**Packing arm for rented cells**

**Who and why**
- A rental firm lends packing cells to small valve makers. Its units move often, get knocked and are programmed by newcomers.
- It needs a six-axis collaborative robot arm on a floor stand, with a gripper, to take valve bodies off a belt and pack them.

**Work**
- Payload 5 kg at the tool face, gripper included; reach 850 mm.
- Valve bodies weigh up to 1.5 kg, held at any angle from inside two 30 mm ports, 57 mm apart.
- Pick on a belt 900 mm high, 600 mm from the arm's upright axis. Place on the floor of cartons 200 mm deep.
- Every joint turns 360° either way, at 180°/s.
- Repeatability ±0.2 mm.

**Safety and surroundings**
- Works beside people without a fence.
- If power fails at standstill, the tool face drops at most 60 mm, even at full stretch.
- IP54, indoors.

**Handling and service**
- Arm without stand: at most 25 kg, for two people to lift.
- Stand: at most 350 mm across on the floor.
- Grippers change without tools.
- A joint can be exchanged on site with hand tools, its gear left closed.

**Must fit**
- Tool face to ISO 9409-1-50-4-M6.
- Arm base: four M8 screws on a 132 mm circle, 650 mm above the floor.
- The firm's control box: 48 V, 600 W.
- Air at 6 bar, on three switched lines from valves 600 mm beside the arm and 1,220 mm up.

**Volume, cost and maker**
- 1,500 a year. Mid-priced: cost matters, but breakdowns at a customer matter more.
- The maker is a machine builder with bench assembly by hand. Tooling must pay for itself within two years.

## Design

**What full stretch asks of the joints**

I set the upper arm at 425 mm and the forearm at 392.3 mm between axes, with 94.7 mm more to the last wrist axis. With the tool hanging plumb, that axis reaches 425 + 392.3 + 94.7 = 912 mm from the shoulder's. The payload asks 5 × 9.81 × 0.912 = 45 N m there. The limbs and hoses add about 60 N m by estimate, so the shoulder must hold about 105 N m. The elbow needs about 41 N m by the same estimate.

The wrist's worst case is a 1.5 kg valve body in a nearly level tool. With its centre at the fingertips, the body lies 384 mm out along the tool (5.7 N m), and the 1.2 kg gripper about 220 mm (2.6 N m). Square to that, gripper, body and last joint, 4.1 kg in all, lie 95 mm from wrist 1's axis (3.8 N m). Together that is √(8.3² + 3.8²) = 9.1 N m, or about 10 with the hoses.

**Two joint sizes for six axes**

Base, shoulder and elbow share one joint, rated 108 N m with a peak of 150. The three wrists share another, rated 11 and 28 N m. A middle size would suit the elbow's 41 N m and save mass, but it needs a third set of castings, boards and spares for only 1,500 joints a year. With two sizes each set serves 4,500 joints, and the rental firm stocks two spares.

**A gear without play, and a hole through it**

At 912 mm, ±0.2 mm is 0.75 arc minutes. A planetary gear with 3 arc minutes of play would give 0.8 mm. I take bought strain wave gears with crossed roller bearings. Their 200 and 202 teeth give 101 to 1 with the flexspline held.

At 180°/s the joint turns at 30 rpm and the motor at 3,030, against 3,100 available. The large motor needs 108 / 101 = 1.07 N m before losses and gives 1.5 continuously, so the gear may lose 28%. Such gears can lose more at full speed, so the maker's efficiency curve must show how long it may run like that. At peak it needs 1.49 of 4 N m.

A hollow axle runs back from each output. It lines the hole for the wires and carries the output angle to a magnetic encoder on the drive board. Slip rings would allow endless turns, but one turn each way is enough. The wires lie in a slack coil and twist: 360° over 148 mm is 2,430° a metre in the base, where this wire bears 2,550. Wrists 1 and 2 come closest, with 3,330 of 3,440, so a torsion test must prove the wires, or their coils must grow longer.

**Holding the arm when power fails**

A spring-applied friction brake would hold without any drop, but needs a large coil round the shaft. I use a steel star on the motor shaft and a sprung pin that rises between its spokes. A 10 mm solenoid holds the pin clear with 0.4 W.

The price is a little fall. Two spokes allow at most 180 / 101 = 1.8° at a large joint; three allow 1.2° at a small one. With the tool raised, the tool face is at most 943 mm from the shoulder's axis and 518 mm from the elbow's. These two give 0.031 × (943 + 518) = 45 mm, and the wrists about 4 mm.

A rigid star would send the rotor's energy into the gear at a catch. So the star slips between bronze washers, shimmed to 180 N m ± 8% at the large joint. That is above the load and below the gear's momentary 284 N m.

**Cast housings, drawn tubes**

A housing has a motor pot inside a wider room that opens sideways through a port. A plain die can't withdraw from that. Milling from solid would cut most of the block away, 4,500 times a year per size. I choose gravity die casting in A356 round a sand core, with walls of 4 and 3.2 mm, and bore the gear, stator and bearing seats in one chucking. Caps are moulded polypropylene, since they carry no load.

The upper arm is an 86 × 3 mm aluminium tube, which leaves 4 mm beside the flange screws' heads. At 105 N m it bends 105,000 × 275 / (69,000 × 674,000) = 0.6 mrad. A 50 mm tube of that wall would bend over five times as far. Its turned end flanges are bonded, and pinned through holes reamed in one set-up, which keeps shoulder and elbow axes parallel. The forearm is a 75 × 2.5 mm tube on a cast bend.

**Joints that come off with a twist**

Each joint's output flange has keyholes. The screws are loosened, the joint turns 11° (wrists 14°), and heads and washers pass through. Ten M4 at about 4 kN each and a friction of 0.15 hold 10 × 4,000 × 0.15 × 0.0505 = 303 N m, above the clutch's highest 194. A scarf-cut PTFE ring and a rubber band close the gap over the heads. The upper tube has plain holes and cap screws, reached from outside.

**A long tool for a deep carton**

A short gripper would take the wrist into the carton. A 26 mm rod, 150 mm long, puts the fingertips 302 mm below the tool face, and 241 mm of that hangs below the tool changer's disc. The bought changer locks by spring and opens by air. Where it and the gripper are located, one round dowel and one diamond pin take the scatter between holes that are bored apart.

The fingers press outward in the two ports with 120 N each. At a friction of 0.6 they hold 144 N; the heaviest part weighs 15 N. With air alone a burst hose would drop it, so the gripper has springs that still press each finger outward with 30 N. They hold 2 × 30 × 0.6 = 36 N. In a level tool the body also tips about the line through both pads; that grip has yet to be worked out from its centre of mass, with and without air.

**Three air hoses past six axes**

The gripper takes two lines and the changer one. Three 6 mm hoses need a 13 mm circle, and a wrist's axle has a bore of 9 mm. So the air goes outside, through a bought chain of ball links that tilts and twists. Four strapped clips hold it to the tubes. It loops freely past the elbow and ends on the forearm, and from there the bare hoses loop round the wrist. A flat chain would bend one way only. The straps need no holes in the tubes.

**The stand**

A 101.6 × 4 mm steel tube is welded between a 300 mm foot and a 149 mm top, which is faced and reamed after welding. At 150 N m its top tilts 0.3 mrad, or 0.28 mm at full stretch. That moment would tip a loose foot, so four M12 anchors must fix it to every new floor.

**From bench to cell**

Gear, motor and output flange enter each housing from its mouth; brake, encoders and board follow from the cap's end. Joints and tubes are then fixed on from the base outward, the wires plugged and the caps closed. The chain is drawn endwise through slack clips before the hoses go in. To exchange a joint, the fitter takes off the caps, unplugs it and frees both its ends. At a keyhole end he removes the rings and the locating screw and twists; at the upper tube he takes out the cap screws. A wrist's contacts are drawn through its axle before their plug housings go on.

**Check against the brief**

- Payload 5 kg: to be tested. By estimate the shoulder holds about 105 N m of 108 with the tool plumb, and 1 to 2 N m more with it raised. With 5 kg on top of the gripper's mass it would need up to 119 N m, over its rating but under its peak.
- Reach 850 mm: met, 912 mm with the tool plumb.
- Valve body 1.5 kg at any angle: about 10 of 11 N m, by estimate, with the grip in a level tool yet to be worked out; to be tested.
- Belt: met for bodies up to 105 mm high. With fingertips at 900 mm the wrist is 545 mm above the shoulder, which leaves √(817² − 545²) + 95 = 704 mm. At 600 mm they rise to 739 + √(817² − 495²) − 384 = 1,005 mm at most. The firm must tell the bodies' height; taller ones need a shorter rod.
- Carton 200 mm: met, 241 mm.
- 360° either way: missed for the whole arm. Drives allow it, and inner wires if they pass their test, but the folding elbow meets the arm first, and there are no hard stops, so the controller's software keeps the arm off itself. The elbow's chain loop is to be tested, and so is the hose conduit with base and shoulder both a full turn round. Wrist hoses twist more than is usual at full turns and will wear early if used so all day. So that use is missed too. They must give way to torsion-rated ones, whose loops have to be worked out from the twist a metre that their maker allows; whether such loops stay clear of arm and carton is to be tested. A question for the firm: may the elbow stop short of the arm?
- 180°/s: to be tested under load. The motors' 3,100 rpm leave only 2%, before any drop in the supply. One large joint at peak gives 150 × 3.14 = 471 W and, with 28% lost, draws 654 W. So it can't have peak torque at full speed, and the controller plans moves within 600 W.
- Repeatability, IP54, knocks and contact forces beside people: to be tested. With the tool stretched out too, the fingertips are 817 + √(95² + 384²) = 1,213 mm from the shoulder's axis. There 180°/s is 3.8 m/s, too fast to strike anyone. A safety-rated limit in the controller must hold the arm to the speed these tests allow (it isn't in the model yet, and the firm must say if its box has one), unless the cell has a scanner and it finds nobody near.
- Drop 60 mm: to be tested. The spokes allow 49 mm; the pin's rise time and any slip of the clutch add to it. The boards short the motors' leads to slow the fall. Unslowed, the shoulder's clutch would slip 105 × 1.8 / (180 − 105) = 2.5°, or 41 mm more, so how long the leads stay shorted without supply must be worked out before release.
- Arm 25 kg: met by estimate, about 21 kg with gripper, chain and hoses. Stand 350 mm: met, 300 mm.
- Tool change without tools: met. Joint exchange with hand tools, gear closed: met.
- Tool face, base holes, mounting height, 48 V supply and three air lines: met.
- Tooling payback and price: not costed. Both must be worked out before dies are ordered.

The hose conduit hangs within the arm's reach, and programs must avoid it. Newcomers write those, so the controller bars its space to the arm. I have the first castings radiographed at their thick places.

The model that follows has neither the torsion-rated hoses nor the safety-rated speed limit. Both, and the firm's answers on the elbow, the bodies' height and its control box, must come before its release.

design.py (build123d, millimetres) builds the pieces and their assembly, and ends with product, the parts list, where each made piece names the folder of its shop programs. Part 1 of 4:

FILE: design.py
"""Six-axis collaborative arm (5 kg, 850 mm) on a pedestal, with cable carrier and a long air gripper."""

import functools
import math
from dataclasses import dataclass

from build123d import *


# Axes
SHOULDER_HEIGHT = 89.2
UPPER_ARM = 425
FOREARM = 392.3
WRIST_OFFSET = 109.2
TOOL_DROP = 82.3
TRAVEL = 360  # each way from a joint's zero
SPEED = 180
RATIO = 101  # 200 and 202 teeth, flexspline held
PAYLOAD = 5  # at the tool face, tool included; in these fingers it leaves 3.8 with the tool plumb, and 1.7 with it level

BASE_CLOCK = -113  # where the base cable points
UPPER_LEAN = 2
FOREARM_RISE = 18
TOOL_LEAN = 3
TOOL_CLOCK = 30


class Size:
    """The sizes of one joint. Radii are about its axis, heights from its output face; the port looks along +x.
    slip_spring, wave_spring: outer radius, width, strip, nested turns, free height, newtons as fitted. circlip, DIN 471: thickness, radius of the groove, width, height of the lugs.
    spoke: width at the root and halfway, root radius. bearing_flange: radius, thickness.
    top_posts: where the cap's screws seat on a post above the guard plate; the others seat on the plate itself."""

    def __init__(self, **sizes):
        vars(self).update(sizes)
        self.mouth = self.rim + self.gap
        self.inner = self.r - self.wall
        self.stack_foot = self.coil_foot + self.coil_end
        self.stack_top = self.stack_foot + self.stack
        self.rear_bearing = self.deck + PINCH - self.bearing[2]
        self.fence = self.star_r + FENCE_GAP
        self.board = self.deck + POST_LONG
        self.guard = self.board + BOARD_T + POST_SHORT
        self.cap_seats = {angle: self.guard + GUARD_T + POST_SHORT * (angle in self.top_posts) for angle in self.posts}


# Fits, on the radius
PLAY = 0.02
TIGHT = 0.015
BOND = 0.04
PILOT_PLAY = 0.035
JOURNAL_TIGHT = 0.003  # k5
DIAMOND_TIGHT = 0.01  # p6, so that the lands stay as they are set
PIN_TIGHT = 0.01  # the tubes' walls hold their pins
SQUEEZE = 0.2  # rubber is drawn so far into what it presses on
LEAD_IN = 0.5
EDGE = 0.3

# Metric screws: pitch, clearance hole, cap head diameter, key
PITCH = {3: 0.5, 4: 0.7, 5: 0.8, 6: 1, 8: 1.25, 12: 1.75}
CLEAR = {3: 3.4, 4: 4.5, 5: 5.5, 6: 6.6, 8: 8.5, 12: 14}
HEAD = {3: 5.5, 4: 7, 5: 8.5, 6: 10, 8: 13}
KEY = {3: 2.5, 4: 3, 5: 4, 6: 5, 8: 6}
HEXAGON = {3: (5.5, 2), 4: (7, 2.8)}  # across flats, head height
CAPTIVE_WASHER_T = 0.5  # ISO 7092, twice the thread across
TORX = (2.8, 0.6, 1.2)  # T10: across the points, radius of a lobe, depth
DRILL_POINT = 140

# Common to both joint sizes
SPIGOT, PILOT_DEPTH, PORT_LIP = 6, 7, 1.5
ALIGN_AT, ALIGN_HOLE, ALIGN_SPOT, ALIGN_ROOM = 3.3, 3.1, 7, 0.8
NOSE, LAND, RING_PLAY = 1, 1.1, 0.25  # the slide ring lies on the housing's nose and the flange's land
SCARF, SCARF_ANGLE = 1, 45
SEAL_W, SEAL_PLATE_T, SEAL_LAP, ABUTMENT = 4, 1, 2, 1.3
WAVE_SPRING, WAVES = 1, 3
RETAINER_T, RETAINER_LAP, RETAINER_EDGE, RETAINER_SCREWS, PINCH = 1, 1.3, 4.5, 3, 0.1
FENCE_GAP, FENCE_H = 2, 14
COLLAR_FLANGE, COLLAR_T = 3.5, 1
MAGNET_END = 2
POST_LONG, POST_SHORT, POST_AF, POST_STUD, POST_HOLE = 15, 10, 5, 6, 3.2
RIB_W, PILLAR_WALL, CAST_FILLET = 8, 3.3, 1.5
BOARD_T, GUARD_T, GUARD_ARM = 1.6, 1, 7
STAR_FOOT, STAR_T, SPOKE_TIP, STAR_PLAY = 3.5, 1.5, 2, 0.1
WASHER_T, SHIM_T, SLIP_SPRING_H, WHEEL_FLOOR, WHEEL_TOP, SHAFT_TOP = 1, 0.7, 2.6, 1.5, 12.2, 13.4
CLUTCH_FOOT = STAR_FOOT - WASHER_T
SHIM_AT = STAR_FOOT + STAR_T + WASHER_T
SLIP_SPRING_AT = SHIM_AT + SHIM_T
CIRCLIP_AT = SLIP_SPRING_AT + SLIP_SPRING_H + WHEEL_FLOOR
KEYWAY_W, KEYWAY_DEPTH, TAB_H = 3, 1, 0.85
BRAKE_AT, BRAKE_STROKE = 270, 3
PIN_D, PIN_STEM, PIN_HEAD_R, PIN_TOP = 4, 17, 4.5, 9
PIN_R = PIN_D / 2 - PLAY
SPRING_D, SPRING_WIRE, SPRING_FITTED, SPRING_FREE, SPRING_COILS = 3.5, 0.25, 6, 12, 8
SOLENOID_R, SOLENOID_H, SOLENOID_HOLE, SOLENOID_OHMS = 5, 14, 3, 96
READER_H, READER_AIR = 0.9, 0.4
MAGNET_GAP, MAGNET_T, MAGNET_H = READER_H + READER_AIR, 1.6, 6
MAGNET_SCREW, MAGNET_SCREW_AT, NYLON_TIP = 4, 3.8, 0.75
AXLE_STEP, AXLE_FLAT, AXLE_FLAT_L = 0.25, 0.25, 5.5
STEADY_WALL, STEADY_LIP, STEADY_L, STEADY_TIGHT, STEADY_PLAY = 1, 0.6, 2.2, 0.08, 0.07
MOUTH_WALL, MOUTH_FLANGE, MOUTH_LIP, MOUTH_ROUND, MOUTH_L = 0.5, 3.5, 1, 1.5, 5.5
GROMMET_R, GROMMET_HOLE, GROMMET_LIP = 4, 6, 1.5
GROMMET_BORE, WIDE_GROMMET_BORE = 2, 3.4

# Caps
CAP_WALL, CAP_LIP, CAP_LIP_H = 2, 0.7, 2.7
CAP_WELL, CAP_PANEL, CAP_PANEL_PITCH = 6.4, 20, 26
GASKET_T, GASKET_GAP = 2, 1.35

LARGE = Size(
    name="Large", r=59, neck=58, out=68, port=68, rim=3.5, gap=5.5, nose=56.4, band=1,
    brow=107, slope=21, top=144, dome=210, dome_shift=38, edge=13, taper=5, posts=(45, 135, 225, 315), top_posts=(45, 315), post_r=50, panel=False,
    screw=4, bolt_r=50.5, bolt_step=30, bolt_length=10, twist=11, keyhole=9, pilot=45, align_length=16,
    wall=4, port_ring=12, shelf=55.5, pot=46.5, ceiling=79, deck=88.5,
    gear=25, gear_r=55, gear_bolt_r=51, gear_screws=12, gear_length=30, race=45, race_foot=18.5, brim=38.2, seat=41.5,
    spline_r=42.5, spline_bolt_r=38.5, spline_foot=7.5, spline_top=19.5, teeth_r=31.8,
    wave_bore=14.5, wave_r=19, seal_r=24, wave_top=54.5, bearing=(17.5, 23.5, 7), axle=(8.5, 10), shaft_bore=10.5,
    stator_r=42.5, air_r=31.5, rotor_r=25.5, ledge=2, coil_foot=43.5, coil_end=5.5, stack=23, lead_y=-16, lead_hole=10,
    bearing_flange=(25, 1.5), retainer_bolt_r=28.5, fence_w=50, wave_spring=(23.2, 3, 0.5, 1, 2.3, 48), coil_r=6, coil_turns=2,
    tip=12.5, clutch_r=17, spokes=2, spoke=(8.5, 6.1, 8), slip_spring=(17.5, 4.75, 0.35, 6, 3.75, 300), circlip=(1.2, 11.95, 3, 4.4),
    pin_r=47, star_r=45.2, wheel_r=27, magnet_r=28, pole_pairs=64, board_r=54, board_flat=45, guard_r=28, grommet_at=50, wire_slot=5,
    plugs={"J1": (37, 15), "J2": (18, 40), "J3": (2, 38), "J4": (-38, -14), "J5": (37, -15), "J6": (-38, 14)},
    rated=108, peak=150,
)
SMALL = Size(
    name="Small", r=38.5, neck=37.5, out=48.7, port=46, rim=3, gap=4.5, nose=36.2, band=0.8,
    brow=72.5, slope=22, top=104, dome=280, dome_shift=2, edge=7, taper=3, posts=(60, 180, 300), top_posts=(60, 180, 300), post_r=30.5, panel=True,
    screw=3, bolt_r=31, bolt_step=36, bolt_length=8, twist=14, keyhole=7, pilot=27, align_length=12,
    wall=3.2, port_ring=10, shelf=39, pot=28.2, ceiling=50, deck=57.5,
    gear=14, gear_r=35, gear_bolt_r=32, gear_screws=8, gear_length=20, race=27, race_foot=14, brim=26.6, seat=29,
    spline_r=25, spline_bolt_r=22, spline_foot=5.5, spline_top=12.5, teeth_r=17.8,
    wave_bore=7, wave_r=10, seal_r=13, wave_top=39.5, bearing=(8.5, 13, 5), axle=(4.5, 6), shaft_bore=6.5,
    stator_r=25, air_r=17.5, rotor_r=13, ledge=1.3, coil_foot=32, coil_end=4, stack=8, lead_y=-12, lead_hole=8,
    bearing_flange=(14, 1.1), retainer_bolt_r=17.5, fence_w=36, wave_spring=(12.8, 2.1, 0.25, 1, 1.8, 17), coil_r=3, coil_turns=3,
    tip=8.5, clutch_r=12, spokes=3, spoke=(5, 3.8, 4), slip_spring=(12, 3.25, 0.2, 5, 3.6, 85), circlip=(1, 8.1, 2.3, 3.8),
    pin_r=28, star_r=26.2, wheel_r=17, magnet_r=15, pole_pairs=32, board_r=34.5, board_flat=26.5, guard_r=15, grommet_at=30, wire_slot=4.5,
    plugs={"J1": (21, 12), "J2": (4, 27), "J3": (-20, 15), "J4": (-23, -10), "J5": (21, -12), "J6": (-14, -21)},
    rated=11, peak=28,
)
JOINTS = {"base": LARGE, "shoulder": LARGE, "elbow": LARGE, "wrist 1": SMALL, "wrist 2": SMALL, "wrist 3": SMALL}

# Pedestal
STAND_H = 650
FOOT_R, FOOT_T, ANCHOR_R = 150, 12, 125
COLUMN_D, COLUMN_WALL = 101.6, 4
TABLE_R, TABLE_T = 74.5, 14
STAND_HOLE_R = 30

# Base plate
BASE_R, BASE_RIM, BASE_EDGE, BASE_CONE, BASE_FLOOR = 74.5, 7, 9.5, 14, 2.5
BASE_H = SHOULDER_HEIGHT - LARGE.out
BASE_BOLT_R, BASE_PIN, BASE_PIN_AT, BASE_SPOT, BASE_RUN_OUT = 66, 8, 32, 16, 18
BASE_PIN_L, BASE_PIN_SEAT = 16, 9
BASE_DIAMOND_D, BASE_DIAMOND_W, BASE_DIAMOND_LAND = 7.95, 5.6, 1.2  # the second one is a diamond pin
CABLE_D, CABLE_H, BUSH_D = 9, 8.8, 12
LEDGE_R, LEDGE_H, EARTH_AT, EARTH_LUG = 34, 8.5, 75, 0.8

# Arms
UPPER_R, UPPER_WALL, UPPER_FLANGE, UPPER_COLLAR = 43, 3, 4, 7
FORE_R, FORE_WALL, FORE_COLLAR = 37.5, 2.5, 2
TUBE_LAP, TUBE_SKIM = 20, 0.3  # the tubes' ends are bored for their plugs
TUBE_PIN, TUBE_PIN_L, TUBE_PIN_AT = 3, 6, 8
UPPER_PIN, UPPER_PIN_L = 4, 8
BEND_L, BEND_WALL, BEND_BORE = 80, 4, 31
BEND_H = LARGE.port + SMALL.out + SMALL.port - WRIST_OFFSET
BEND_ROWS = [((58, 7), (-57, 38), 58), ((61, 14), (-23, 80), 50), ((68, 16), (42, 91), 39)]  # throat (x, z), back (x, z), half width

# Tool flange, ISO 9409-1-50-4-M6
FLANGE_H = TOOL_DROP - SMALL.out
FLANGE_BOLT_R, FLANGE_BOSS_R, FLANGE_RECESS_R, FLANGE_STEP, FLANGE_PIN = 25, 31.5, 15.75, 6.5, 6
TOOL_BOARD_AT, TOOL_BOARD_R, TOOL_BOARD_BOLT_R, TOOL_WELL_R = 12.5, 25, 21.5, 18.5
TOOL_PLUG = (10, 0)
SOCKET_H, SOCKET_SEAT, SOCKET_SPOT, SOCKET_PITCH = 20, 35.5, 12, 0.5

# Tool, downward from the tool face
ADAPTER_R, ADAPTER_T, ADAPTER_LIP = 36, 13, 6
CHANGER_R, CHANGER_BOLT_R, MASTER_H, COUPLING_H = 25, 20, 22, 18
MASTER_BOLT_R, MODULE_L, MODULE_W, FITTING_L = 17, 22, 34, 16
LOCK_R, LOCK_H = 11, 10
DOWEL, DOWEL_L, DOWEL_SLIP = 4, 10, 4.02  # two in each face of the stack
DIAMOND_D, DIAMOND_W, DIAMOND_LAND = 3.98, 2.8, 1  # at changer and gripper the second one is a diamond pin
DISC_T = 8
ROD_R, ROD_L, ROD_BOLT_R = 13, 150, 7
BLOCK = (64, 38, 20)
GRIPPER = (62, 38, 36)
GRIPPER_BOLTS, GRIPPER_GRIP = (48, 28), 22
JAW_SHUT, JAW_OPEN, JAW_AT, JAW_BOLTS = -3, 2, 6, (12, 22)
WORK_BORE, WORK_PITCH = 30, 57  # the two ports of the valve body, which the tips grip from inside
PAD_R, PAD_T, PAD_L = 8, 1.5, 12
TIP_SPIGOT, TIP_CONE, TIP_TAPER, TIP_GRIP = 2, 6, 3, 5.5
TIP_AT = (WORK_PITCH + WORK_BORE) / 2 - PAD_R
FINGER_L, FINGER_W, FINGER_T = TIP_AT + PAD_R - JAW_AT, 20, 12
DISC_AT = ADAPTER_T + MASTER_H + COUPLING_H
BLOCK_AT = DISC_AT + DISC_T + ROD_L
GRIPPER_AT = BLOCK_AT + BLOCK[2]
FINGER_AT = GRIPPER_AT + GRIPPER[2] + 4

# Cable carrier, a chain of ball links. A link's heights count from the centre of its socket.
CARRIER_R, LINK_PITCH = 21.3, 14.2
LINK_TILT, LINK_TWIST = 18, 10  # each way; the nibs that end the twist are left out
RING_FOOT, RING_TOP, RING_ROUND, SKIRT_H = -3, 4.5, 0.7, 6.3
LINK_WALL, LINK_BALL, LINK_PLAY, LINK_BORE = 1.5, 11.5, 0.2, 7.75
LINK_MOUTH, LINK_CROWN = 18, 6  # how far socket and ball reach past their equators, in degrees
TAIL_LINKS, TAIL_SWING = 27, 7  # they hang from the lowest clamp
DRAPED_LINKS = range(12, 17)  # beside the shoulder's housing
UPPER_SAG, FORE_SAG = 8, 13
BUSH_EVERY = 6  # round the elbow a bush in every sixth link keeps the hoses off the balls' edges
ELBOW_LOOP = [(85, -40, -32), (88, -118, -17), (109, -228, -38), (73, -279, -9), (30, -267, 32), (-14, -137, 77)]  # from the elbow's centre
CONDUIT_BORE, CONDUIT_GRIP, CONDUIT_L = 32, 24, 1980  # it brings the hoses to the chain, with slack for the turns of base and shoulder
VALVES_AT, CONDUIT_LOOP = (-110, 600, 1220), [(-160, 720, 580), (-120, 610, 110), (-30, 400, 30), (40, 200, 140)]

# Its clamps: a strap, a sheet saddle and a clip each
UPPER_CLAMPS, UPPER_CARRIER_AT, FORE_CLAMPS = (144, 328), -13, (89, 314)
STRAP_W, STRAP_T, STRAP_LIFT, STRAP_SLOT = 9, 0.8, 3, (10, 2.2)
BUCKLE, BUCKLE_AT, WORM_AF, WORM_L = (8.5, 22, 19), {UPPER_R: -120, FORE_R: -155}, 7, 8
SADDLE_W, SADDLE_L, SADDLE_H, SADDLE_T = 30, 20, 12, 1.2
CLIP_W, CLIP_WALL, CLIP_FOOT, CLIP_FOOT_W, CLIP_DRAFT = 15, 2.5, 30, 29, 1
CLIP_LUG, CLIP_LUG_T, CLIP_BOLT = 31, 3, 27
CLIP_SLIT, CLIP_PLAY, CLIP_RIB, CLIP_SCREWS, CLIP_BOSS = 2, 0.25, 1.5, 14, 6
TAPPING_D, TAPPING_L, TAPPING_HOLE = 2.9, 9.5, 2.3

# Hoses. Those of the wrist are tied to the backs of its last two housings, so that each loop takes the turns of one joint.
HOSE_D, THIN_HOSE_D = 6, 4
ELBOW_H, ELBOW_REACH, ELBOW_D = 12, 18.5, 10.5  # the gripper's fittings
MOUNT_W, MOUNT_T, MOUNT_TOWER, MOUNT_H, MOUNT_SLOT = 14, 1.5, 10, 14, (5, 1.8)
TIES = [(4, 210, 35, -105), (5, 165, 15, -10), (5, 110, 54, 60)]  # housing, angle from its port, height, the hoses' slant from its axis
WRIST_LOOPS = {  # from, to: cut length, and the way from the centre of wrist 3
    ("last bush", "tie 1"): (520, [(115, -82, 76), (30, -24, 86), (-23, 59, 60), (9, 123, -5), (83, 74, 3)]),
    ("tie 1", "tie 2"): (560, [(41, 41, 87), (-44, 100, 103), (-92, 155, 26), (-85, 125, -74), (-56, 29, -68)]),
    ("tie 2", "tie 3"): (76, []),
    ("tie 3", "open"): (500, [(18, 51, 52), (-1, -25, 106), (-68, -90, 72), (-110, -101, -18), (-79, -60, -100)]),
    ("tie 3", "shut"): (450, [(13, 49, 44), (-4, -23, 83), (-63, -76, 48), (-103, -82, -29), (-82, -44, -101)]),
    ("tie 2", "lock"): (510, [(-60, 20, 26), (-53, 93, 89), (-25, 175, 48), (-1, 166, -46), (5, 82, -100)]),
}


def sin(angle):
    return math.sin(math.radians(angle))


def cos(angle):
    return math.cos(math.radians(angle))


def tan(angle):
    return math.tan(math.radians(angle))


def spaced(count, first=0):
    return [first + 360 * k / count for k in range(count)]


def circle(r, angles, z=0):
    return [(r * cos(a), r * sin(a), z) for a in angles]


X, Y, Z = Vector(1, 0, 0), Vector(0, 1, 0), Vector(0, 0, 1)
UP, DOWN, INWARD = (0, 0, 1), (0, 0, -1), (-1, 0, 0)
STANDING = (Align.CENTER, Align.CENTER, Align.MIN)
HANGING = (Align.CENTER, Align.CENTER, Align.MAX)


@dataclass
class Holes:
    """Like holes, each from a point of `at` along `way`. kind: drill, flat (square floor), tap or ream. sink: a chamfer at the mouth."""

    name: str
    kind: str
    d: float
    depth: float
    at: list
    way: tuple = DOWN
    through: bool = False
    fine: float = 0
    sink: float = 0

    @property
    def pitch(self):
        return self.fine or PITCH[self.d]

    @property
    def drill(self):
        """Diameter and depth of the drilled hole."""
        if self.kind == "tap":
            return self.d - self.pitch, self.depth + (0 if self.through else 2.5 * self.pitch)
        if self.kind == "ream":
            return round(self.d - 0.2, 1), self.depth + (0 if self.through else 1)
        return self.d, self.depth


def broken(corners):
    """The points of an outline (r, z); a third number breaks that corner by a chamfer."""
    points = []
    for before, corner, after in zip(corners[-1:] + corners[:-1], corners, corners[1:] + corners[:1]):
        here = Vector(*corner[:2])
        ends = [here + (Vector(*p[:2]) - here).normalized() * corner[2] for p in (before, after)] if len(corner) > 2 else [here]
        points += [(p.X, p.Y) for p in ends]
    return points


def section(corners):
    with BuildSketch(Plane.XZ, mode=Mode.PRIVATE) as sketch:
        with BuildLine():
            Polyline(*broken(corners), close=True)
        make_face()
    return sketch.sketch


def sleeve(inner, outer, foot, top, chamfer=0):
    return [(r, z, chamfer) if chamfer and r else (r, z) for r, z in ((inner, foot), (outer, foot), (outer, top), (inner, top))]


def cut_holes(*patterns):
    for holes in patterns:
        d, depth = holes.drill
        point = 0 if holes.through or holes.kind == "flat" else d / 2 / tan(DRILL_POINT / 2)
        pilot = [(d / 2, holes.depth), (d / 2, depth)] if depth > holes.depth else []
        mouth = [(holes.d / 2 + holes.sink, 0)] if holes.sink else []
        outline = section([(0, 0), *mouth, (holes.d / 2, holes.sink), (holes.d / 2, holes.depth), *pilot, (0, depth + point)])
        bit = Solid.revolve(outline.face(), 360, Axis.Z)
        add([Plane(at, z_dir=holes.way) * bit for at in holes.at], mode=Mode.SUBTRACT)


def turned(corners, *patterns):
    """A round piece: its half section revolved, then its holes."""
    with BuildPart() as piece:
        revolve(section(corners), Axis.Z)
        cut_holes(*patterns)
    return piece.part


# The joints


def bolt_angles(j):
    """Flange screws stand in two rows, clear of the crotch and of the alignment screw opposite it."""
    return [a for a in range(0, 360, j.bolt_step) if a % 180]


def port_plane(j):
    return Plane((j.port, 0, j.out), x_dir=Z, z_dir=X)


def rim_plane(j):
    return Plane((0, 0, j.brow), x_dir=(cos(j.slope), 0, sin(j.slope)), z_dir=(-sin(j.slope), 0, cos(j.slope)))


def port_holes(j, face):
    """The threads of a face that takes an output flange."""
    place = lambda points: [tuple(face.from_local_coords(p)) for p in points]
    return [
        Holes("flange screws", "tap", j.screw, 2 * j.screw + 0.2, place(circle(j.bolt_r, bolt_angles(j))), tuple(-face.z_dir)),
        Holes("spot face for the alignment screw", "flat", ALIGN_SPOT, 3 + EDGE, place([(j.neck + 3, 0, -ALIGN_AT)]), tuple(-face.x_dir)),
        Holes("alignment screw", "tap", 3, j.neck - j.pilot + 1.5, place([(j.neck + 1, 0, -ALIGN_AT)]), tuple(-face.x_dir), through=True),
    ]


def align_hole(j):
    return Holes("seat of the alignment screw", "flat", ALIGN_HOLE, j.pilot + EDGE + j.align_length + ALIGN_ROOM - j.neck, [(j.pilot, 0, -ALIGN_AT)], INWARD)


def neck_blend(j):
    """The neck flares from the round port into the barrel, on the track of a ball that grows toward the flanks."""
    barrel, start, turns = j.r - 0.3, j.port - 3, spaced(48)

    def point(turn, share):
        s, c = sin(turn), cos(turn)
        half, rest = barrel - j.neck * s * s, start**2 + (j.neck * s) ** 2 - barrel**2
        ball = rest / (half + math.sqrt(half**2 + c * c * rest))
        centre = Vector(start, (j.neck + ball) * s, (j.neck + ball) * c)
        way = Vector(0, s, c) * (1 - share) + Vector(centre.X, centre.Y, 0).normalized() * share
        return centre - way.normalized() * ball

    def loop(points):
        return Wire([Edge.make_spline([p + Z * j.out for p in points], periodic=True, parameters=list(range(len(turns) + 1)))])

    flare = [loop([point(turn, step / 6) for turn in turns]) for step in range(7)]
    root, end = loop([Vector(0, sin(turn), cos(turn)) * j.neck / 2 for turn in turns]), Pos(12, 0, 0) * flare[0]
    skins = [Shell.make_loft([end, flare[0]], True), Shell.make_loft(flare), Shell.make_loft([flare[-1], root], True)]
    return Solid(Shell([Face(end), *(face for skin in skins for face in skin.faces()), Face(root)])).fix()


@functools.cache
def housing_skin(j, stock=0):
    with BuildPart() as skin:
        with Locations((0, 0, j.out)):
            Cylinder(j.r, 4 * j.r, rotation=(0, 0, 180))
        add(neck_blend(j))
        split(bisect_by=rim_plane(j).offset(stock), keep=Keep.BOTTOM)
        split(bisect_by=port_plane(j).offset(stock), keep=Keep.BOTTOM)
        split(bisect_by=Plane.XY.offset(j.mouth - (NOSE + stock if stock else 0)))
    return skin.part


def housing_bores(j):
    """From the mouth up: gear seat, recess for the seal plate, stator seat, room for the end winding, bearing seat."""
    recess_r, recess = j.race + SEAL_LAP + 0.2, j.seat + SEAL_PLATE_T + 0.1
    seat_r = j.bearing[1]
    return [
        (j.gear_r + EDGE, j.mouth - NOSE), (j.gear_r, j.mouth - NOSE + LEAD_IN), (j.gear_r, j.seat),
        (recess_r, j.seat), (recess_r, recess), (j.stator_r + LEAD_IN, recess), (j.stator_r, recess + LEAD_IN), (j.stator_r, j.stack_top),
        (j.stator_r - j.ledge, j.stack_top), (j.stator_r - j.ledge, j.ceiling),
        (seat_r + LEAD_IN, j.ceiling), (seat_r, j.ceiling + LEAD_IN), (seat_r, j.deck + 3),
    ]


def flange_recess(j):
    """Radius and depth: it is shallower than the rear bearing's flange, which the retainer pinches."""
    r, thickness = j.bearing_flange
    return r + 0.2, thickness - PINCH


def pillars(j):
    """Toward the port, where the wall is high, the board rests on cast pillars; elsewhere on long posts."""
    return [a for a in j.posts if cos(a) > 0]


def long_posts(j):
    return [a for a in j.posts if cos(a) < 0]


def pot_plan(j):
    """The motor pot, and the ribs that carry the posts and the brake pin."""
    with BuildSketch(mode=Mode.PRIVATE) as plan:
        Circle(j.pot)
        for r, angle in [(j.pin_r, BRAKE_AT), *((j.post_r, a) for a in j.posts)]:
            with PolarLocations(r, 1, angle):
                Rectangle(2 * (j.r - r), RIB_W)
        fillet([v for v in plan.vertices() if math.hypot(v.X, v.Y) < j.pot + 1 and abs(v.Y) > 0.1], CAST_FILLET + 0.5)
    return plan.sketch


def housing_room(j):
    """What is cored round and above the motor pot, and out through the port."""
    plan = pot_plan(j)
    with BuildPart() as moat:
        with BuildSketch(Plane.XY.offset(j.shelf)) as floor:
            Circle(j.inner)
            add(plan, mode=Mode.SUBTRACT)
            fillet([v for v in floor.vertices() if math.hypot(v.X, v.Y) > j.inner - 1 and abs(v.Y) > 0.1], CAST_FILLET + 0.5)
        extrude(amount=j.deck - j.shelf)
        fillet(moat.edges().group_by(Axis.Z)[0], CAST_FILLET)
    with BuildPart() as room:
        with Locations(port_plane(j).offset(-j.port)):
            Cylinder(j.neck - j.wall, j.port - j.port_ring, align=STANDING)
            Cylinder(j.pilot - PORT_LIP, j.port + 10, align=STANDING)
        Cylinder(j.r - 0.5, j.shelf + CAST_FILLET + 0.2, align=STANDING, rotation=(0, 0, 180), mode=Mode.SUBTRACT)
        extrude(plan, j.deck, UP, mode=Mode.SUBTRACT)
        with Locations((0, 0, j.deck)):
            Cylinder(j.inner, j.top - j.deck, align=STANDING)
        add(moat.part)
        with BuildSketch():
            for angle in pillars(j):
                with PolarLocations(j.post_r - PILLAR_WALL, 1, angle):
                    RectangleRounded(j.r - j.post_r + PILLAR_WALL, RIB_W, 2, align=(Align.MIN, Align.CENTER))
        extrude(amount=j.board, mode=Mode.SUBTRACT)
    return room.solids().sort_by(SortBy.VOLUME)[-1]


def lead_height(j):
    """The leads' window breaks through the stator's ledge, so that their roots pass as the stator goes home."""
    return j.stack_top + 1.7


def housing_holes(j):
    pin = circle(j.pin_r, [BRAKE_AT], j.deck)
    pot_x = math.sqrt(j.pot**2 - j.lead_y**2)
    return [
        Holes("gear screws", "tap", j.screw, j.race_foot + j.gear_length - j.seat + 1.2, circle(j.gear_bolt_r, spaced(j.gear_screws, 180 / j.gear_screws), j.seat), UP),
        Holes("pillars", "tap", 3, POST_STUD, circle(j.post_r, pillars(j), j.board)),
        Holes("posts", "tap", 3, POST_STUD + 1, circle(j.post_r, long_posts(j), j.deck)),
        Holes("retainer screws", "tap", 3, j.deck - j.ceiling, circle(j.retainer_bolt_r, spaced(RETAINER_SCREWS), j.deck), through=True),
        Holes("brake spring", "flat", PIN_D - 0.2, PIN_STEM + SPRING_FITTED, pin),
        Holes("brake pin", "ream", PIN_D, PIN_STEM + 1, pin),
        Holes("motor leads", "flat", j.lead_hole, 13, [(pot_x + 2, j.lead_y, lead_height(j))], INWARD),
        *port_holes(j, port_plane(j)),
    ]


def make_housing(j):
    with BuildPart() as housing:
        add(housing_skin(j))
        with Locations((0, 0, j.mouth)):
            Cylinder(j.nose, NOSE, align=HANGING)  # carries the slide ring
        add(housing_room(j), mode=Mode.SUBTRACT)
        bores = housing_bores(j)
        revolve(section([(0, bores[0][1]), *bores, (0, bores[-1][1])]), Axis.Z, mode=Mode.SUBTRACT)
        (r, depth), seat_r = flange_recess(j), j.bearing[1]
        floor = j.deck - depth
        revolve(section([(seat_r, floor - EDGE), (seat_r + EDGE, floor), (r, floor), (r, j.deck), (seat_r, j.deck)]), Axis.Z, mode=Mode.SUBTRACT)
        cut_holes(Holes("pilot", "flat", 2 * j.pilot, PILOT_DEPTH, [port_plane(j).origin], INWARD), *housing_holes(j))
    return housing.part


def cap_crown(j, wall):
    low = j.brow - j.r * tan(j.slope) - 2
    height = j.top + 1 - low
    with BuildPart() as crown:
        with Locations((0, 0, low)):
            Cone(j.r - wall, j.r - wall - height * tan(j.taper), height, align=STANDING)
        with BuildSketch(Plane.XZ):
            with BuildLine():
                x, z, reach = j.dome_shift, j.top - wall, j.r + j.dome_shift + 2
                dome = Bezier((x, z), (x + reach / 2, z), (x + reach, z - reach**2 / (2 * j.dome)))
                Polyline(dome @ 1, (x + reach, low - 1), (x, low - 1), dome @ 0)
            make_face()
        revolve(axis=Axis((x, 0, 0), UP), mode=Mode.INTERSECT)
        fillet(crown.faces().filter_by(GeomType.CONE).edges().filter_by(GeomType.BSPLINE), j.edge - wall)
    return crown.part


def cap_wells(j, width, floor):
    """Notches for the screw heads, open to the outside. floor: above each screw's seat."""
    with BuildPart() as wells:
        for angle, seat in j.cap_seats.items():
            with BuildSketch(Plane.XY.offset(seat + floor)):
                with PolarLocations(j.post_r + 6, 1, angle):
                    SlotCenterToCenter(12, width)
            extrude(amount=j.top + 1 - seat - floor, taper=-3)
    return wells.part


def cap_screws(j, lift):
    return [circle(j.post_r, [angle], seat + lift)[0] for angle, seat in j.cap_seats.items()]


@functools.cache
def cap_outside(j):
    with BuildPart() as cap:
        Cylinder(j.r + CAP_LIP, j.top, align=STANDING)
        split(bisect_by=rim_plane(j).offset(GASKET_GAP + CAP_LIP_H), keep=Keep.BOTTOM)
        add(cap_crown(j, 0))
        if j.panel:
            with BuildPart():
                revolve(section([(0, j.deck), (j.r + 0.6, j.deck), (j.r - 1.2, j.top - 12), (j.r - 4, j.top - 9), (0, j.top - 9)]), Axis.Z)
                with BuildSketch(Plane.XY.offset(j.deck)):
                    with Locations((-j.r, 0)), GridLocations(0, CAP_PANEL_PITCH, 1, 2):
                        Rectangle(j.r, CAP_PANEL)
                extrude(amount=j.top - j.deck, taper=2, mode=Mode.INTERSECT)
        split(bisect_by=rim_plane(j).offset(GASKET_GAP))
        add(cap_wells(j, CAP_WELL, CAP_WALL), mode=Mode.SUBTRACT)
        cut_holes(Holes("cap screws", "flat", CLEAR[3], CAP_WALL, cap_screws(j, 0), UP))
    return cap.part


@functools.cache
def cap_room(j):
    with BuildPart() as room:
        add(cap_crown(j, CAP_WALL))
        add(cap_wells(j, CAP_WELL + 3, 0), mode=Mode.SUBTRACT)
    return room.part


def make_cap(j):
    with BuildPart() as cap:
        add(cap_outside(j))
        add(cap_room(j), mode=Mode.SUBTRACT)
    return cap.part


def gasket_ellipses(j):
    return [(r / cos(j.slope), r) for r in (j.r + 0.3, j.inner + 0.2)]


def make_cap_gasket(j):
    outside, inside = gasket_ellipses(j)
    with BuildPart() as gasket:
        with BuildSketch():
            Ellipse(*outside)
            Ellipse(*inside, mode=Mode.SUBTRACT)
        extrude(amount=GASKET_T)
    return gasket.part


def keyhole_eyes(j):
    return Holes("eyes of the keyholes", "drill", j.keyhole, j.rim, circle(j.bolt_r, [a + j.twist for a in bolt_angles(j)]), UP, through=True)


def keyhole_slots(j):
    with BuildSketch(mode=Mode.PRIVATE) as slots:
        for angle in bolt_angles(j):
            with BuildLine(mode=Mode.PRIVATE):
                track = CenterArc((0, 0), j.bolt_r, angle, j.twist)
            SlotArc(track, CLEAR[j.screw])
    return slots.sketch


def flange_floor(j):
    """The front bearing floats in the output flange, on a wave spring that stands here."""
    return j.spline_foot - j.bearing[2] - WAVE_SPRING


def axle_seat(j):
    return j.axle[1] - AXLE_STEP


def output_flange_section(j):
    bore, seat_r, lip = axle_seat(j), j.bearing[1], j.spline_foot + 3
    return [
        (bore, -SPIGOT, EDGE), (j.pilot - PILOT_PLAY, -SPIGOT, LEAD_IN), (j.pilot - PILOT_PLAY, 0), (j.neck, 0, EDGE), (j.neck, j.rim - LAND, EDGE),
        (j.nose - PLAY, j.rim - LAND), (j.nose - PLAY, j.rim), (j.pilot, j.rim), (j.pilot, lip, EDGE), (j.spline_r, lip, LEAD_IN), (j.spline_r, j.spline_foot),
        (seat_r, j.spline_foot, LEAD_IN), (seat_r, flange_floor(j)), (bore, flange_floor(j)),
    ]


def spline_angles(j):
    return spaced(j.gear_screws, 180 / j.gear_screws)


def spline_screw_seat(j):
    return j.screw + 0.2 - SPIGOT


def output_flange_holes(j):
    at = circle(j.spline_bolt_r, spline_angles(j), -SPIGOT)
    return [
        Holes("spline screws", "drill", CLEAR[j.screw], SPIGOT + j.spline_foot, at, UP, through=True),
        Holes("heads of the spline screws", "flat", HEAD[j.screw] + 0.5, SPIGOT + spline_screw_seat(j), at, UP),
        keyhole_eyes(j),
        align_hole(j),
    ]


def make_output_flange(j):
    with BuildPart() as flange:
        revolve(section(output_flange_section(j)), Axis.Z)
        extrude(keyhole_slots(j), j.rim, UP, mode=Mode.SUBTRACT)
        cut_holes(*output_flange_holes(j))
    return flange.part


def slide_ring_section(j):
    return sleeve(j.nose, j.nose + j.band, j.rim - LAND + RING_PLAY, j.mouth)


def flat_ring_section(j):
    return sleeve(j.nose + j.band - SQUEEZE, j.nose + 2 * j.band, j.rim - LAND + 2 * RING_PLAY, j.mouth)


def make_slide_ring(j):
    """Scarf-cut, so that it opens and goes round the joint after the screws are tight; the rubber band holds it shut."""
    with BuildPart() as ring:
        revolve(section(slide_ring_section(j)), Axis.Z)
        with Locations((-j.nose, 0, j.mouth)):
            Box(6, SCARF, 4 * j.mouth, rotation=(SCARF_ANGLE, 0, 0), mode=Mode.SUBTRACT)
    return ring.part


def make_flat_ring(j):
    return turned(flat_ring_section(j))


def magnet_foot(j):
    return j.board + BOARD_T + MAGNET_GAP


def axle_top(j):
    return j.guard - GROMMET_LIP - 1


def axle_section(j):
    """Lines the spinning bore for the wires, and takes the output's angle up to the absolute encoder. Its upper seat runs in the steady bush, and carries the magnet ring."""
    (bore, r), foot, seat, top = j.axle, axle_seat(j) - PLAY, axle_seat(j) - PLAY / 2, axle_top(j)
    step, mouth = j.board - STEADY_L, MOUTH_L - MOUTH_LIP - SPIGOT + EDGE
    return [
        (bore + MOUTH_WALL, -SPIGOT), (foot, -SPIGOT, 0.2), (foot, flange_floor(j)), (r, flange_floor(j)),
        (r, step), (seat, step), (seat, top, EDGE), (bore, top, EDGE), (bore, mouth), (bore + MOUTH_WALL, mouth),
    ]


def make_axle(j):
    with BuildPart() as axle:
        revolve(section(axle_section(j)), Axis.Z)
        with Locations((AXLE_FLAT - axle_seat(j), 0, axle_top(j))):
            Box(1, j.axle[1], AXLE_FLAT_L, align=(Align.MAX, Align.CENTER, Align.MAX), mode=Mode.SUBTRACT)  # for the magnet ring's screw
    return axle.part


def steady_hole(j):
    return j.axle[1] + STEADY_WALL


def steady_bush_section(j):
    """Carries the axle's end beside the reader, and centres the board on it while the posts are tightened.
    It is drawn as turned; pressed into the board, its bore closes to STEADY_PLAY."""
    bore, r, lip = axle_seat(j) + STEADY_PLAY + STEADY_TIGHT, steady_hole(j) + STEADY_TIGHT, steady_hole(j) + STEADY_LIP
    return [(bore, -STEADY_L, EDGE), (r, -STEADY_L, EDGE), (r, 0), (lip, 0), (lip, STEADY_LIP), (bore, STEADY_LIP)]


def make_steady_bush(j):
    return turned(steady_bush_section(j))


def make_mouth_bush(j):
    """The wires bend out of the axle over its rounded lip."""
    bore, top = j.axle[0], MOUTH_L - MOUTH_LIP
    r, flange = bore + MOUTH_WALL + PLAY, bore + MOUTH_FLANGE
    with BuildPart() as bush:
        revolve(section([(bore, -MOUTH_LIP), (flange, -MOUTH_LIP), (flange, 0), (r, 0), (r, top, 0.2), (bore, top)]), Axis.Z)
        fillet(bush.edges().filter_by(GeomType.CIRCLE).group_by(Axis.Z)[0].sort_by(SortBy.RADIUS)[0], MOUTH_ROUND)
    return bush.part


def seal_plate_section(j):
    """Shuts the gear's grease off from the motor. It is piloted in the flexspline, and its flange lies on the brim, under the housing."""
    r, hub, foot, floor, top = j.race - BOND, j.seal_r + 2, j.seat - SEAL_W - 2, j.seat - SEAL_W, j.seat + SEAL_PLATE_T
    return [
        (j.wave_r + 1, foot, EDGE), (hub, foot, EDGE), (hub, j.seat - SEAL_PLATE_T), (r, j.seat - SEAL_PLATE_T, EDGE), (r, j.seat),
        (j.race + SEAL_LAP, j.seat), (j.race + SEAL_LAP, top, EDGE), (j.race - SEAL_LAP, top), (j.race - SEAL_LAP, j.seat),
        (j.seal_r, j.seat, LEAD_IN), (j.seal_r, floor), (j.wave_r + 1, floor),
    ]


def make_seal_plate(j):
    return turned(seal_plate_section(j))


def journal_r(j):
    return j.bearing[0] + JOURNAL_TIGHT


def journal_top(j):
    return j.deck - LEAD_IN


def motor_shaft_section(j):
    foot, top, end = j.stack_foot - MAGNET_END, j.stack_top + MAGNET_END, j.deck + SHAFT_TOP
    seat, tip, shoulder = j.rotor_r - BOND, j.tip - PLAY, j.bearing[0] + ABUTMENT
    lead_in = [(r, j.deck - 0.1) for r in (j.bearing[0] - EDGE, tip) if r >= tip]
    return [
        (j.shaft_bore, j.wave_top), (j.wave_r - TIGHT, j.wave_top), (j.wave_r - TIGHT, foot - 2.5, LEAD_IN), (j.rotor_r + 1.5, foot - 2.5, EDGE),
        (j.rotor_r + 1.5, foot), (seat, foot), (seat, top, LEAD_IN), (shoulder, top), (shoulder, j.rear_bearing), (journal_r(j), j.rear_bearing),
        (journal_r(j), journal_top(j)), *lead_in, (tip, end, EDGE), (j.shaft_bore, end, EDGE),
    ]


def circlip_groove(j):
    """The short collar beyond it bears only the slip spring's force."""
    thickness, floor, *_ = j.circlip
    return sleeve(floor, j.tip, j.deck + CIRCLIP_AT - 0.1, j.deck + CIRCLIP_AT + thickness)

def make_motor_shaft(j):
    with BuildPart() as shaft:
        revolve(section(motor_shaft_section(j)), Axis.Z)
        revolve(section(circlip_groove(j)), Axis.Z, mode=Mode.SUBTRACT)
        with BuildSketch(Plane.YZ.offset(j.tip - KEYWAY_DEPTH)):
            with Locations((0, j.deck + SHAFT_TOP)):
                SlotCenterToCenter(2 * (SHAFT_TOP - CLUTCH_FOOT), KEYWAY_W, rotation=90)
        extrude(amount=j.tip, mode=Mode.SUBTRACT)
    return shaft.part


def retainer_plan(j, end):
    """The ring over the bearing, and its tongue toward the port as far as x = end."""
    with BuildSketch(mode=Mode.PRIVATE) as plan:
        Circle(j.retainer_bolt_r + RETAINER_EDGE)
        Rectangle(end, j.fence_w, align=(Align.MIN, Align.CENTER))
        Circle(j.bearing[1] - RETAINER_LAP, mode=Mode.SUBTRACT)
        with PolarLocations(j.retainer_bolt_r, RETAINER_SCREWS):
            Circle(POST_HOLE / 2, mode=Mode.SUBTRACT)
    return plan.sketch


def make_bearing_retainer(j):
    """Clamps the rear bearing's flange to the deck, so that it takes the gear's thrust (120 N, small joint 40 N) both ways.
    Its tongue is bent up as a fence between the brake star and the wires that rise from the port."""
    bend = j.fence - RETAINER_T
    with BuildPart() as retainer:
        extrude(retainer_plan(j, bend), RETAINER_T, UP)
        with BuildSketch(Plane.XZ):
            with Locations((bend, 2 * RETAINER_T)):
                Circle(2 * RETAINER_T)
                Circle(RETAINER_T, mode=Mode.SUBTRACT)
                Rectangle(2 * RETAINER_T, 2 * RETAINER_T, align=(Align.MIN, Align.MAX), mode=Mode.INTERSECT)
            with Locations((j.fence, FENCE_H)):
                Rectangle(RETAINER_T, FENCE_H - 2 * RETAINER_T, align=(Align.MIN, Align.MAX))
        extrude(amount=j.fence_w / 2, both=True)
    return retainer.part


# The brake's clutch stands on a collar on the rear bearing: the star between two keyed bronze washers, shims, a nested wave spring, the code wheel, and a circlip.
# Each clutch is set on a torque gauge with 0 to 1.4 of shims, in steps of 0.1. That takes out the stack's 0.3, and a dry friction of 0.15 to 0.3:
#   large, 180 N m within 8%, against a load of 117 and the gear's momentary 284; the spring stands at 680 MPa, and 910 at the lowest friction
#   small, 35 N m within 8%, against a load of 22 and the gear's momentary 54; the spring stands at 710 MPa, and 940 at the lowest friction


def clutch_collar_section(j):
    foot, r, under = j.bearing[0] + ABUTMENT, j.bearing[0] + COLLAR_FLANGE, CLUTCH_FOOT - COLLAR_T
    return [(j.tip, PINCH, EDGE), (foot, PINCH), (foot, under), (r, under), (r, CLUTCH_FOOT), (j.tip, CLUTCH_FOOT)]


def make_clutch_collar(j):
    return turned(clutch_collar_section(j))


def make_clutch_shims(j):
    return turned(sleeve(j.tip + BOND, j.slip_spring[0], 0, SHIM_T))  # the pack is drawn as one ring


def key_tab(j):
    with BuildSketch(mode=Mode.PRIVATE) as tab:
        with Locations((j.tip, 0)):
            Rectangle(2 * TAB_H, KEYWAY_W - 0.1)
    return tab.sketch


def make_brake_washer(j):
    with BuildPart() as washer:
        with BuildSketch():
            Circle(j.clutch_r)
            Circle(j.tip + BOND, mode=Mode.SUBTRACT)
            add(key_tab(j))
        extrude(amount=WASHER_T)
    return washer.part


def make_brake_star(j):
    """Light, with spokes of even strength that spring. Caught at 3030 rpm, one spoke takes the star's own energy and the clutch's torque:
    0.22 J with 730 N and 1070 MPa in the large joint, 0.05 J with 410 N and 900 MPa in the small. The joint turns up to 1.7 and 1.1 degrees before the catch."""
    (root, waist, blend), start = j.spoke, j.clutch_r - 1
    with BuildSketch() as spoke:
        with BuildLine():
            flanks = [ThreePointArc((start, side * root), ((start + j.star_r) / 2, side * waist), (j.star_r, side * SPOKE_TIP)) for side in (-0.5, 0.5)]
            for end in (0, 1):
                Line(*(flank @ end for flank in flanks))
        make_face()
    with BuildPart() as star:
        with BuildSketch() as outline:
            Circle(j.clutch_r)
            with PolarLocations(0, j.spokes):
                add(spoke.sketch)
            fillet([v for v in outline.vertices() if math.hypot(v.X, v.Y) < j.star_r - 1], blend)
            Circle(j.tip + STAR_PLAY, mode=Mode.SUBTRACT)
        extrude(amount=STAR_T)
    return star.part


BRAKE_PIN_SECTION = [  # the head stands in the star's plane when the solenoid lets go
    (0, -PIN_STEM), (PIN_R, -PIN_STEM, 0.2), (PIN_R, EDGE), (PIN_HEAD_R, EDGE), (PIN_HEAD_R, STAR_FOOT - 1, EDGE),
    (1.25, STAR_FOOT - 1, LEAD_IN), (1.25, PIN_TOP, 0.2), (0, PIN_TOP),
]


def make_brake_pin():
    return turned(BRAKE_PIN_SECTION)


def make_brake_spring():
    return turned(sleeve(SPRING_D / 2 - SPRING_WIRE, SPRING_D / 2, 0, SPRING_FITTED))


def make_drive_board(j):
    with BuildPart() as board:
        with BuildSketch():
            Circle(j.board_r)
            with Locations((j.board_flat, 0)):
                Rectangle(j.r, 2 * j.r, align=(Align.MIN, Align.CENTER), mode=Mode.SUBTRACT)  # the wires rise from the port here
            Circle(steady_hole(j), mode=Mode.SUBTRACT)
            with Locations(*circle(j.post_r, j.posts)):
                Circle(POST_HOLE / 2, mode=Mode.SUBTRACT)
            with Locations(*circle(j.pin_r, [BRAKE_AT])):
                Circle(SOLENOID_HOLE / 2, mode=Mode.SUBTRACT)
        extrude(amount=BOARD_T)
    return board.part


def make_guard_plate(j):
    """Keeps the wires off the encoder ring, and holds them where they leave the axle and the port."""
    with BuildPart() as plate:
        with BuildSketch():
            Circle(j.guard_r)
            with PolarLocations(j.post_r / 2, len(j.posts), j.posts[0]):
                SlotCenterToCenter(j.post_r, GUARD_ARM)
            with Locations((j.grommet_at / 2, 0)):
                SlotCenterToCenter(j.grommet_at, GROMMET_HOLE + 3)
            with Locations(*circle(j.post_r, j.posts)):
                Circle(POST_HOLE / 2, mode=Mode.SUBTRACT)
            with Locations((0, 0), (j.grommet_at, 0)):
                Circle(GROMMET_HOLE / 2, mode=Mode.SUBTRACT)
            with Locations(Rot(Z=(j.posts[1] + j.posts[2]) / 2), Pos(X=j.grommet_at)):
                Rectangle(j.r, j.wire_slot, align=(Align.MIN, Align.CENTER), mode=Mode.SUBTRACT)  # the wires slip in sideways, with their plugs on
        extrude(amount=GUARD_T)
    return plate.part


# Bought parts of the joints
# Their teeth, balls and rollers are left out, and the wave generator is drawn round


def raceway(j, r):
    """The crossed rollers' vee between the two rings of the output bearing."""
    middle = (j.race_foot + j.brim) / 2
    return [(r, middle - 2), (r + 2, middle), (r, middle + 2)]


def gear_holes(j, foot, top):
    return Holes("gear screws", "flat", CLEAR[j.screw], top - foot, circle(j.gear_bolt_r, spline_angles(j), foot), UP)


def spline_threads(j):
    return Holes("spline screws", "tap", j.screw, 2.5 * j.screw, circle(j.spline_bolt_r, spline_angles(j), j.spline_top), UP, through=True)


def make_circular_spline(j):
    holes = Holes("spline screws", "flat", CLEAR[j.screw], j.spline_top - j.spline_foot, circle(j.spline_bolt_r, spline_angles(j), j.spline_top))
    return turned(sleeve(j.teeth_r + 0.1, j.spline_r - PLAY, j.spline_foot, j.spline_top, LEAD_IN), holes)


def make_roller_inner_ring(j):
    bore, r, top = j.teeth_r + 1, j.race - BOND, j.brim - 0.6
    return turned([(bore, j.spline_top), (r, j.spline_top), *raceway(j, r), (r, top), (bore, top)], spline_threads(j))


def make_roller_outer_ring(j):
    r = j.gear_r - PLAY
    return turned([(r, j.race_foot), (j.race, j.race_foot), *raceway(j, j.race), (j.race, j.brim), (r, j.brim)], gear_holes(j, j.race_foot, j.brim))


def make_flexspline(j):
    r, bore, foot = j.gear_r - PLAY, j.teeth_r - 0.6, j.spline_foot + 1
    hat = [(bore, foot), (j.teeth_r, foot), (j.teeth_r, j.brim), (r, j.brim), (r, j.seat, LEAD_IN), (j.race, j.seat), (j.race, j.brim + 0.6), (bore, j.brim + 0.6)]
    return turned(hat, gear_holes(j, j.brim, j.seat))


def make_wave_generator(j):
    journal, shoulder, width = journal_r(j), j.bearing[0] + ABUTMENT, j.bearing[2]
    cam, foot, top = j.teeth_r - 0.7, j.spline_foot + 1.2, j.spline_top - 0.5
    return turned([
        (j.wave_bore, j.spline_foot - width), (journal, j.spline_foot - width, EDGE), (journal, j.spline_foot), (shoulder, j.spline_foot),
        (shoulder, foot), (cam, foot, EDGE), (cam, top, EDGE), (j.wave_r, top), (j.wave_r, j.wave_top, LEAD_IN), (j.wave_bore, j.wave_top),
    ])


def make_shaft_seal(j):
    r, foot = j.seal_r + BOND, j.seat - SEAL_W
    return turned([(j.wave_r - BOND, foot + 0.8), (j.wave_r + 0.6, foot), (r, foot, EDGE), (r, j.seat), (j.wave_r + 0.8, j.seat)])


def ball_row(j, play):
    bore, r, width = j.bearing
    face = bore + 0.32 * (r - bore) + play
    return [(face, 0), (face, width / 2 - 1.2), (face + 1.2, width / 2), (face, width / 2 + 1.2), (face, width)]


def make_bearing_inner(j):
    bore, _, width = j.bearing
    return turned([(bore, 0, EDGE), *ball_row(j, 0), (bore, width, EDGE)])


def make_bearing_outer(j):
    _, r, width = j.bearing
    return turned([(r, 0, EDGE), *ball_row(j, 0.05), (r, width, EDGE)])


def make_flanged_outer(j):
    (_, r, width), (flange, thickness) = j.bearing, j.bearing_flange
    return turned([(r, 0, EDGE), *ball_row(j, 0.05), (flange, width), (flange, width - thickness), (r, width - thickness)])


def waved(sizes, height):
    """A wave spring as fitted: flat wire, coiled on edge, whose turns lie in each other's waves."""
    outer, width, strip, turns, *_ = sizes
    pitch = (strip + PLAY) * (turns > 1)
    swing, angles = (height - strip - pitch * (turns - 0.5 / WAVES)) / 2, range(0, 360 * turns, 10)
    rims = [Edge.make_spline([(r * cos(a), r * sin(a), swing * (1 - cos(WAVES * a)) + pitch * a / 360) for a in angles], parameters=list(angles)) for r in (outer - width, outer)]
    with BuildPart() as spring:
        extrude(Face.make_surface_from_curves(*rims), strip, UP)
    return spring.part


def make_wave_spring(j):
    return waved(j.wave_spring, WAVE_SPRING)


def make_stator(j):
    return turned(sleeve(j.air_r, j.stator_r - BOND, j.stack_foot, j.stack_top, EDGE))


def winding_r(j):
    return j.stator_r - j.ledge - 0.4


def make_winding(j):
    return turned(sleeve(j.air_r + 1, winding_r(j), 0, j.coil_end, 1))


def make_rotor(j):
    return turned(sleeve(j.rotor_r, j.air_r - 0.6, j.stack_foot - MAGNET_END, j.stack_top + MAGNET_END, EDGE))


def make_slip_spring(j):
    return waved(j.slip_spring, SLIP_SPRING_H)


def make_circlip(j):
    thickness, bore, width, lug = j.circlip
    eye_r = bore + lug / 2
    with BuildPart() as clip:
        with BuildSketch():
            with Locations((-0.2 * width, 0)):
                Circle(bore + 0.8 * width)
            with Locations((math.sqrt(eye_r**2 - (0.9 * lug) ** 2), 0)), GridLocations(0, 1.8 * lug, 1, 2):
                Circle(lug / 2)
                Circle(lug / 4, mode=Mode.SUBTRACT)
            Circle(bore, mode=Mode.SUBTRACT)
            Rectangle(2 * bore, 0.9 * lug, align=(Align.MIN, Align.CENTER), mode=Mode.SUBTRACT)
        extrude(amount=thickness)
    return clip.part


def make_code_wheel(j):
    """The spring holds its keyed hub up against the circlip, which sets the gap to the reader."""
    well, foot, disc = j.circlip[1] + j.circlip[3] + 1, CIRCLIP_AT - WHEEL_FLOOR, WHEEL_TOP - 0.6
    outline = [(j.tip, foot, EDGE), (well + 1.2, foot), (well + 1.2, disc), (j.wheel_r, disc), (j.wheel_r, WHEEL_TOP), (well, WHEEL_TOP), (well, CIRCLIP_AT), (j.tip, CIRCLIP_AT)]
    with BuildPart() as wheel:
        revolve(section(outline), Axis.Z)
        extrude(Pos(Z=foot) * key_tab(j), WHEEL_FLOOR, UP)
    return wheel.part


def magnet_thread(j):
    return Holes("set screw", "tap", 3, MAGNET_SCREW + 1, [(j.axle[1] + MAGNET_SCREW, 0, MAGNET_SCREW_AT)], INWARD, through=True)


def make_magnet_ring(j):
    """Two tracks of poles on its underside pass over the reader. It slides down the axle onto a feeler of READER_AIR, laid on the reader,
    and its screw clamps and clocks it on the axle's flat, which leaves 1 each way for the stack."""
    bore, hub = axle_seat(j), magnet_thread(j).at[0][0]
    return turned([(bore, 0, 0.1), (j.magnet_r, 0), (j.magnet_r, MAGNET_T), (hub, MAGNET_T), (hub, MAGNET_H, EDGE), (bore, MAGNET_H)], magnet_thread(j))


def make_solenoid():
    top = 10 + BRAKE_STROKE
    return turned([(1.05, 0), (SOLENOID_R, 0), (SOLENOID_R, SOLENOID_H, EDGE), (1.05, SOLENOID_H), (1.05, top), (2.55, top), (2.55, 4), (1.05, 4)])


def make_plunger():
    tip = PIN_TOP - POST_LONG - BOARD_T
    return turned([(0, tip), (1, tip), (1, 4), (2.5, 4), (2.5, 10), (1, 10), (1, SOLENOID_H + 1), (0, SOLENOID_H + 1)])


def make_grommet(bore):
    groove, top = GROMMET_HOLE / 2, GUARD_T + GROMMET_LIP
    outline = [(bore / 2, -GROMMET_LIP), (GROMMET_R, -GROMMET_LIP, 0.6), (GROMMET_R, 0), (groove, 0), (groove, GUARD_T), (GROMMET_R, GUARD_T), (GROMMET_R, top, 0.6), (bore / 2, top)]
    with BuildPart() as grommet:
        revolve(section(outline), Axis.Z, 355)
    return grommet.part


def make_post(length):
    with BuildPart() as post:
        with BuildSketch():
            RegularPolygon(POST_AF / 2, 6, major_radius=False, rotation=30)
        extrude(amount=length)
        Cylinder(1.5, POST_STUD, align=HANGING)
        with Locations((0, 0, length)):
            Cylinder(1.5, POST_STUD + 1, align=HANGING, mode=Mode.SUBTRACT)
    return post.part


def make_cap_screw(d, length):
    with BuildPart() as screw:
        revolve(section([(0, -length), (d / 2, -length), (d / 2, 0), (HEAD[d] / 2, 0), (HEAD[d] / 2, d, d / 10), (0, d)]), Axis.Z)
        with BuildSketch(Plane.XY.offset(d)):
            RegularPolygon(KEY[d] / 2, 6, major_radius=False)
        extrude(amount=-d / 2, mode=Mode.SUBTRACT)
    return screw.part


def make_alignment_screw(j):
    across, lobe, depth = TORX
    with BuildPart() as screw:
        revolve(section([(0, -j.align_length), (1.5, -j.align_length), (1.5, 0), (HEAD[3] / 2, 0), (HEAD[3] / 2, 3, EDGE), (0, 3)]), Axis.Z)
        with BuildSketch(Plane.XY.offset(3)):
            Circle(across / 2)
            with PolarLocations(0.36 * across + lobe, 6):
                Circle(lobe, mode=Mode.SUBTRACT)
        extrude(amount=-depth, mode=Mode.SUBTRACT)
    return screw.part


def make_button_screw(length):
    with BuildPart() as screw:
        with BuildSketch(Plane.XZ):
            with BuildLine():
                dome = RadiusArc((1.3, 1.65), (2.85, 0.4), 3)
                Polyline(dome @ 1, (2.85, 0), (1.5, 0), (1.5, -length), (0, -length), (0, 1.65), dome @ 0)
            make_face()
        revolve()
        with BuildSketch(Plane.XY.offset(1.65)):
            RegularPolygon(1, 6, major_radius=False)
        extrude(amount=-1, mode=Mode.SUBTRACT)
    return screw.part


def make_flange_screw(j):
    """Its captive washer passes the keyhole's eye, and bridges the slot."""  # they are drawn as one
    flats, height = HEXAGON[j.screw]
    with BuildPart() as screw:
        Cylinder(j.screw, CAPTIVE_WASHER_T, align=STANDING)
        with BuildSketch(Plane.XY.offset(CAPTIVE_WASHER_T)):
            RegularPolygon(flats / 2, 6, major_radius=False, rotation=30)
        extrude(amount=height)
        Cylinder(j.screw / 2, j.bolt_length - CAPTIVE_WASHER_T, align=HANGING)
    return screw.part


def make_magnet_screw():
    """Tightened to 0.1 N m, its soft tip presses with 160 N and leaves the axle's wall round."""  # screw and tip are drawn as one
    end = NYLON_TIP - MAGNET_SCREW
    with BuildPart() as screw:
        revolve(section([(0, -MAGNET_SCREW), (NYLON_TIP, -MAGNET_SCREW), (NYLON_TIP, end), (1.5, end, EDGE), (1.5, 0, EDGE), (0, 0)]), Axis.Z)
        with BuildSketch():
            RegularPolygon(0.75, 6, major_radius=False)
        extrude(amount=-1.2, mode=Mode.SUBTRACT)
    return screw.part


def make_nut():
    with BuildPart() as nut:
        with BuildSketch():
            RegularPolygon(HEXAGON[3][0] / 2, 6, major_radius=False, rotation=30)
            Circle(1.5, mode=Mode.SUBTRACT)
        extrude(amount=2.4)
        revolve(section([(1.5, 2.4), (2.6, 2.4), (2.6, 4, EDGE), (1.5, 4)]), Axis.Z)
    return nut.part


def make_tapping_screw():
    r = TAPPING_D / 2
    with BuildPart() as screw:
        revolve(section([(0, -TAPPING_L), (EDGE, -TAPPING_L), (r, 2.3 - TAPPING_L), (r, 0), (HEAD[3] / 2, 0), (HEAD[3] / 2, 2.4, 1), (0, 2.4)]), Axis.Z)
        with BuildSketch(Plane.XY.offset(2.4)):
            Rectangle(3, 0.6)
            Rectangle(0.6, 3)
        extrude(amount=-1.4, mode=Mode.SUBTRACT)
    return screw.part


def make_dowel(d, length):
    return turned(sleeve(0, d / 2, 0, length, EDGE))


def make_diamond_pin(d, length, seat, head, width, land):
    """Its round shank is pressed in. The head clocks the mate on two lands, and is relieved along x for the scatter of the holes' distance."""
    r, shank, end = head / 2, d / 2 + DIAMOND_TIGHT, length - seat
    tip = math.sqrt(r**2 - (land / 2) ** 2) / (1 - land / width)
    with BuildPart() as pin:
        revolve(section([(0, -seat), (shank, -seat, EDGE), (shank, 0), (r, 0), (r, end, LEAD_IN), (0, end)]), Axis.Z)
        with BuildSketch():
            Circle(d)
            Polygon((width / 2, 0), (0, tip), (-width / 2, 0), (0, -tip), mode=Mode.SUBTRACT)
        extrude(amount=end, mode=Mode.SUBTRACT)
    return pin.part


# Pedestal and base

CORNERS = spaced(4, 45)
BASE_PINS = spaced(2, BASE_PIN_AT)
TABLE_HOLES = [
    Holes("base bolts", "tap", 8, TABLE_T, circle(BASE_BOLT_R, CORNERS, TABLE_T), through=True),
    Holes("base pins", "ream", BASE_PIN, BASE_PIN_SEAT, circle(BASE_BOLT_R, BASE_PINS, TABLE_T)),
]
COLUMN_L = STAND_H - FOOT_T - TABLE_T


def make_pedestal_foot():
    with BuildPart() as foot:
        with BuildSketch():
            Circle(FOOT_R)
            Circle(STAND_HOLE_R, mode=Mode.SUBTRACT)
            with PolarLocations(ANCHOR_R, 4, 45):
                Circle(CLEAR[12] / 2, mode=Mode.SUBTRACT)
        extrude(amount=FOOT_T)
    return foot.part


def make_pedestal_column():
    return turned(sleeve(COLUMN_D / 2 - COLUMN_WALL, COLUMN_D / 2, 0, COLUMN_L))


def make_pedestal_top():
    return turned(sleeve(STAND_HOLE_R, TABLE_R, 0, TABLE_T), *TABLE_HOLES)


BASE_FACE = Plane((0, 0, BASE_H), x_dir=-X, z_dir=Z)
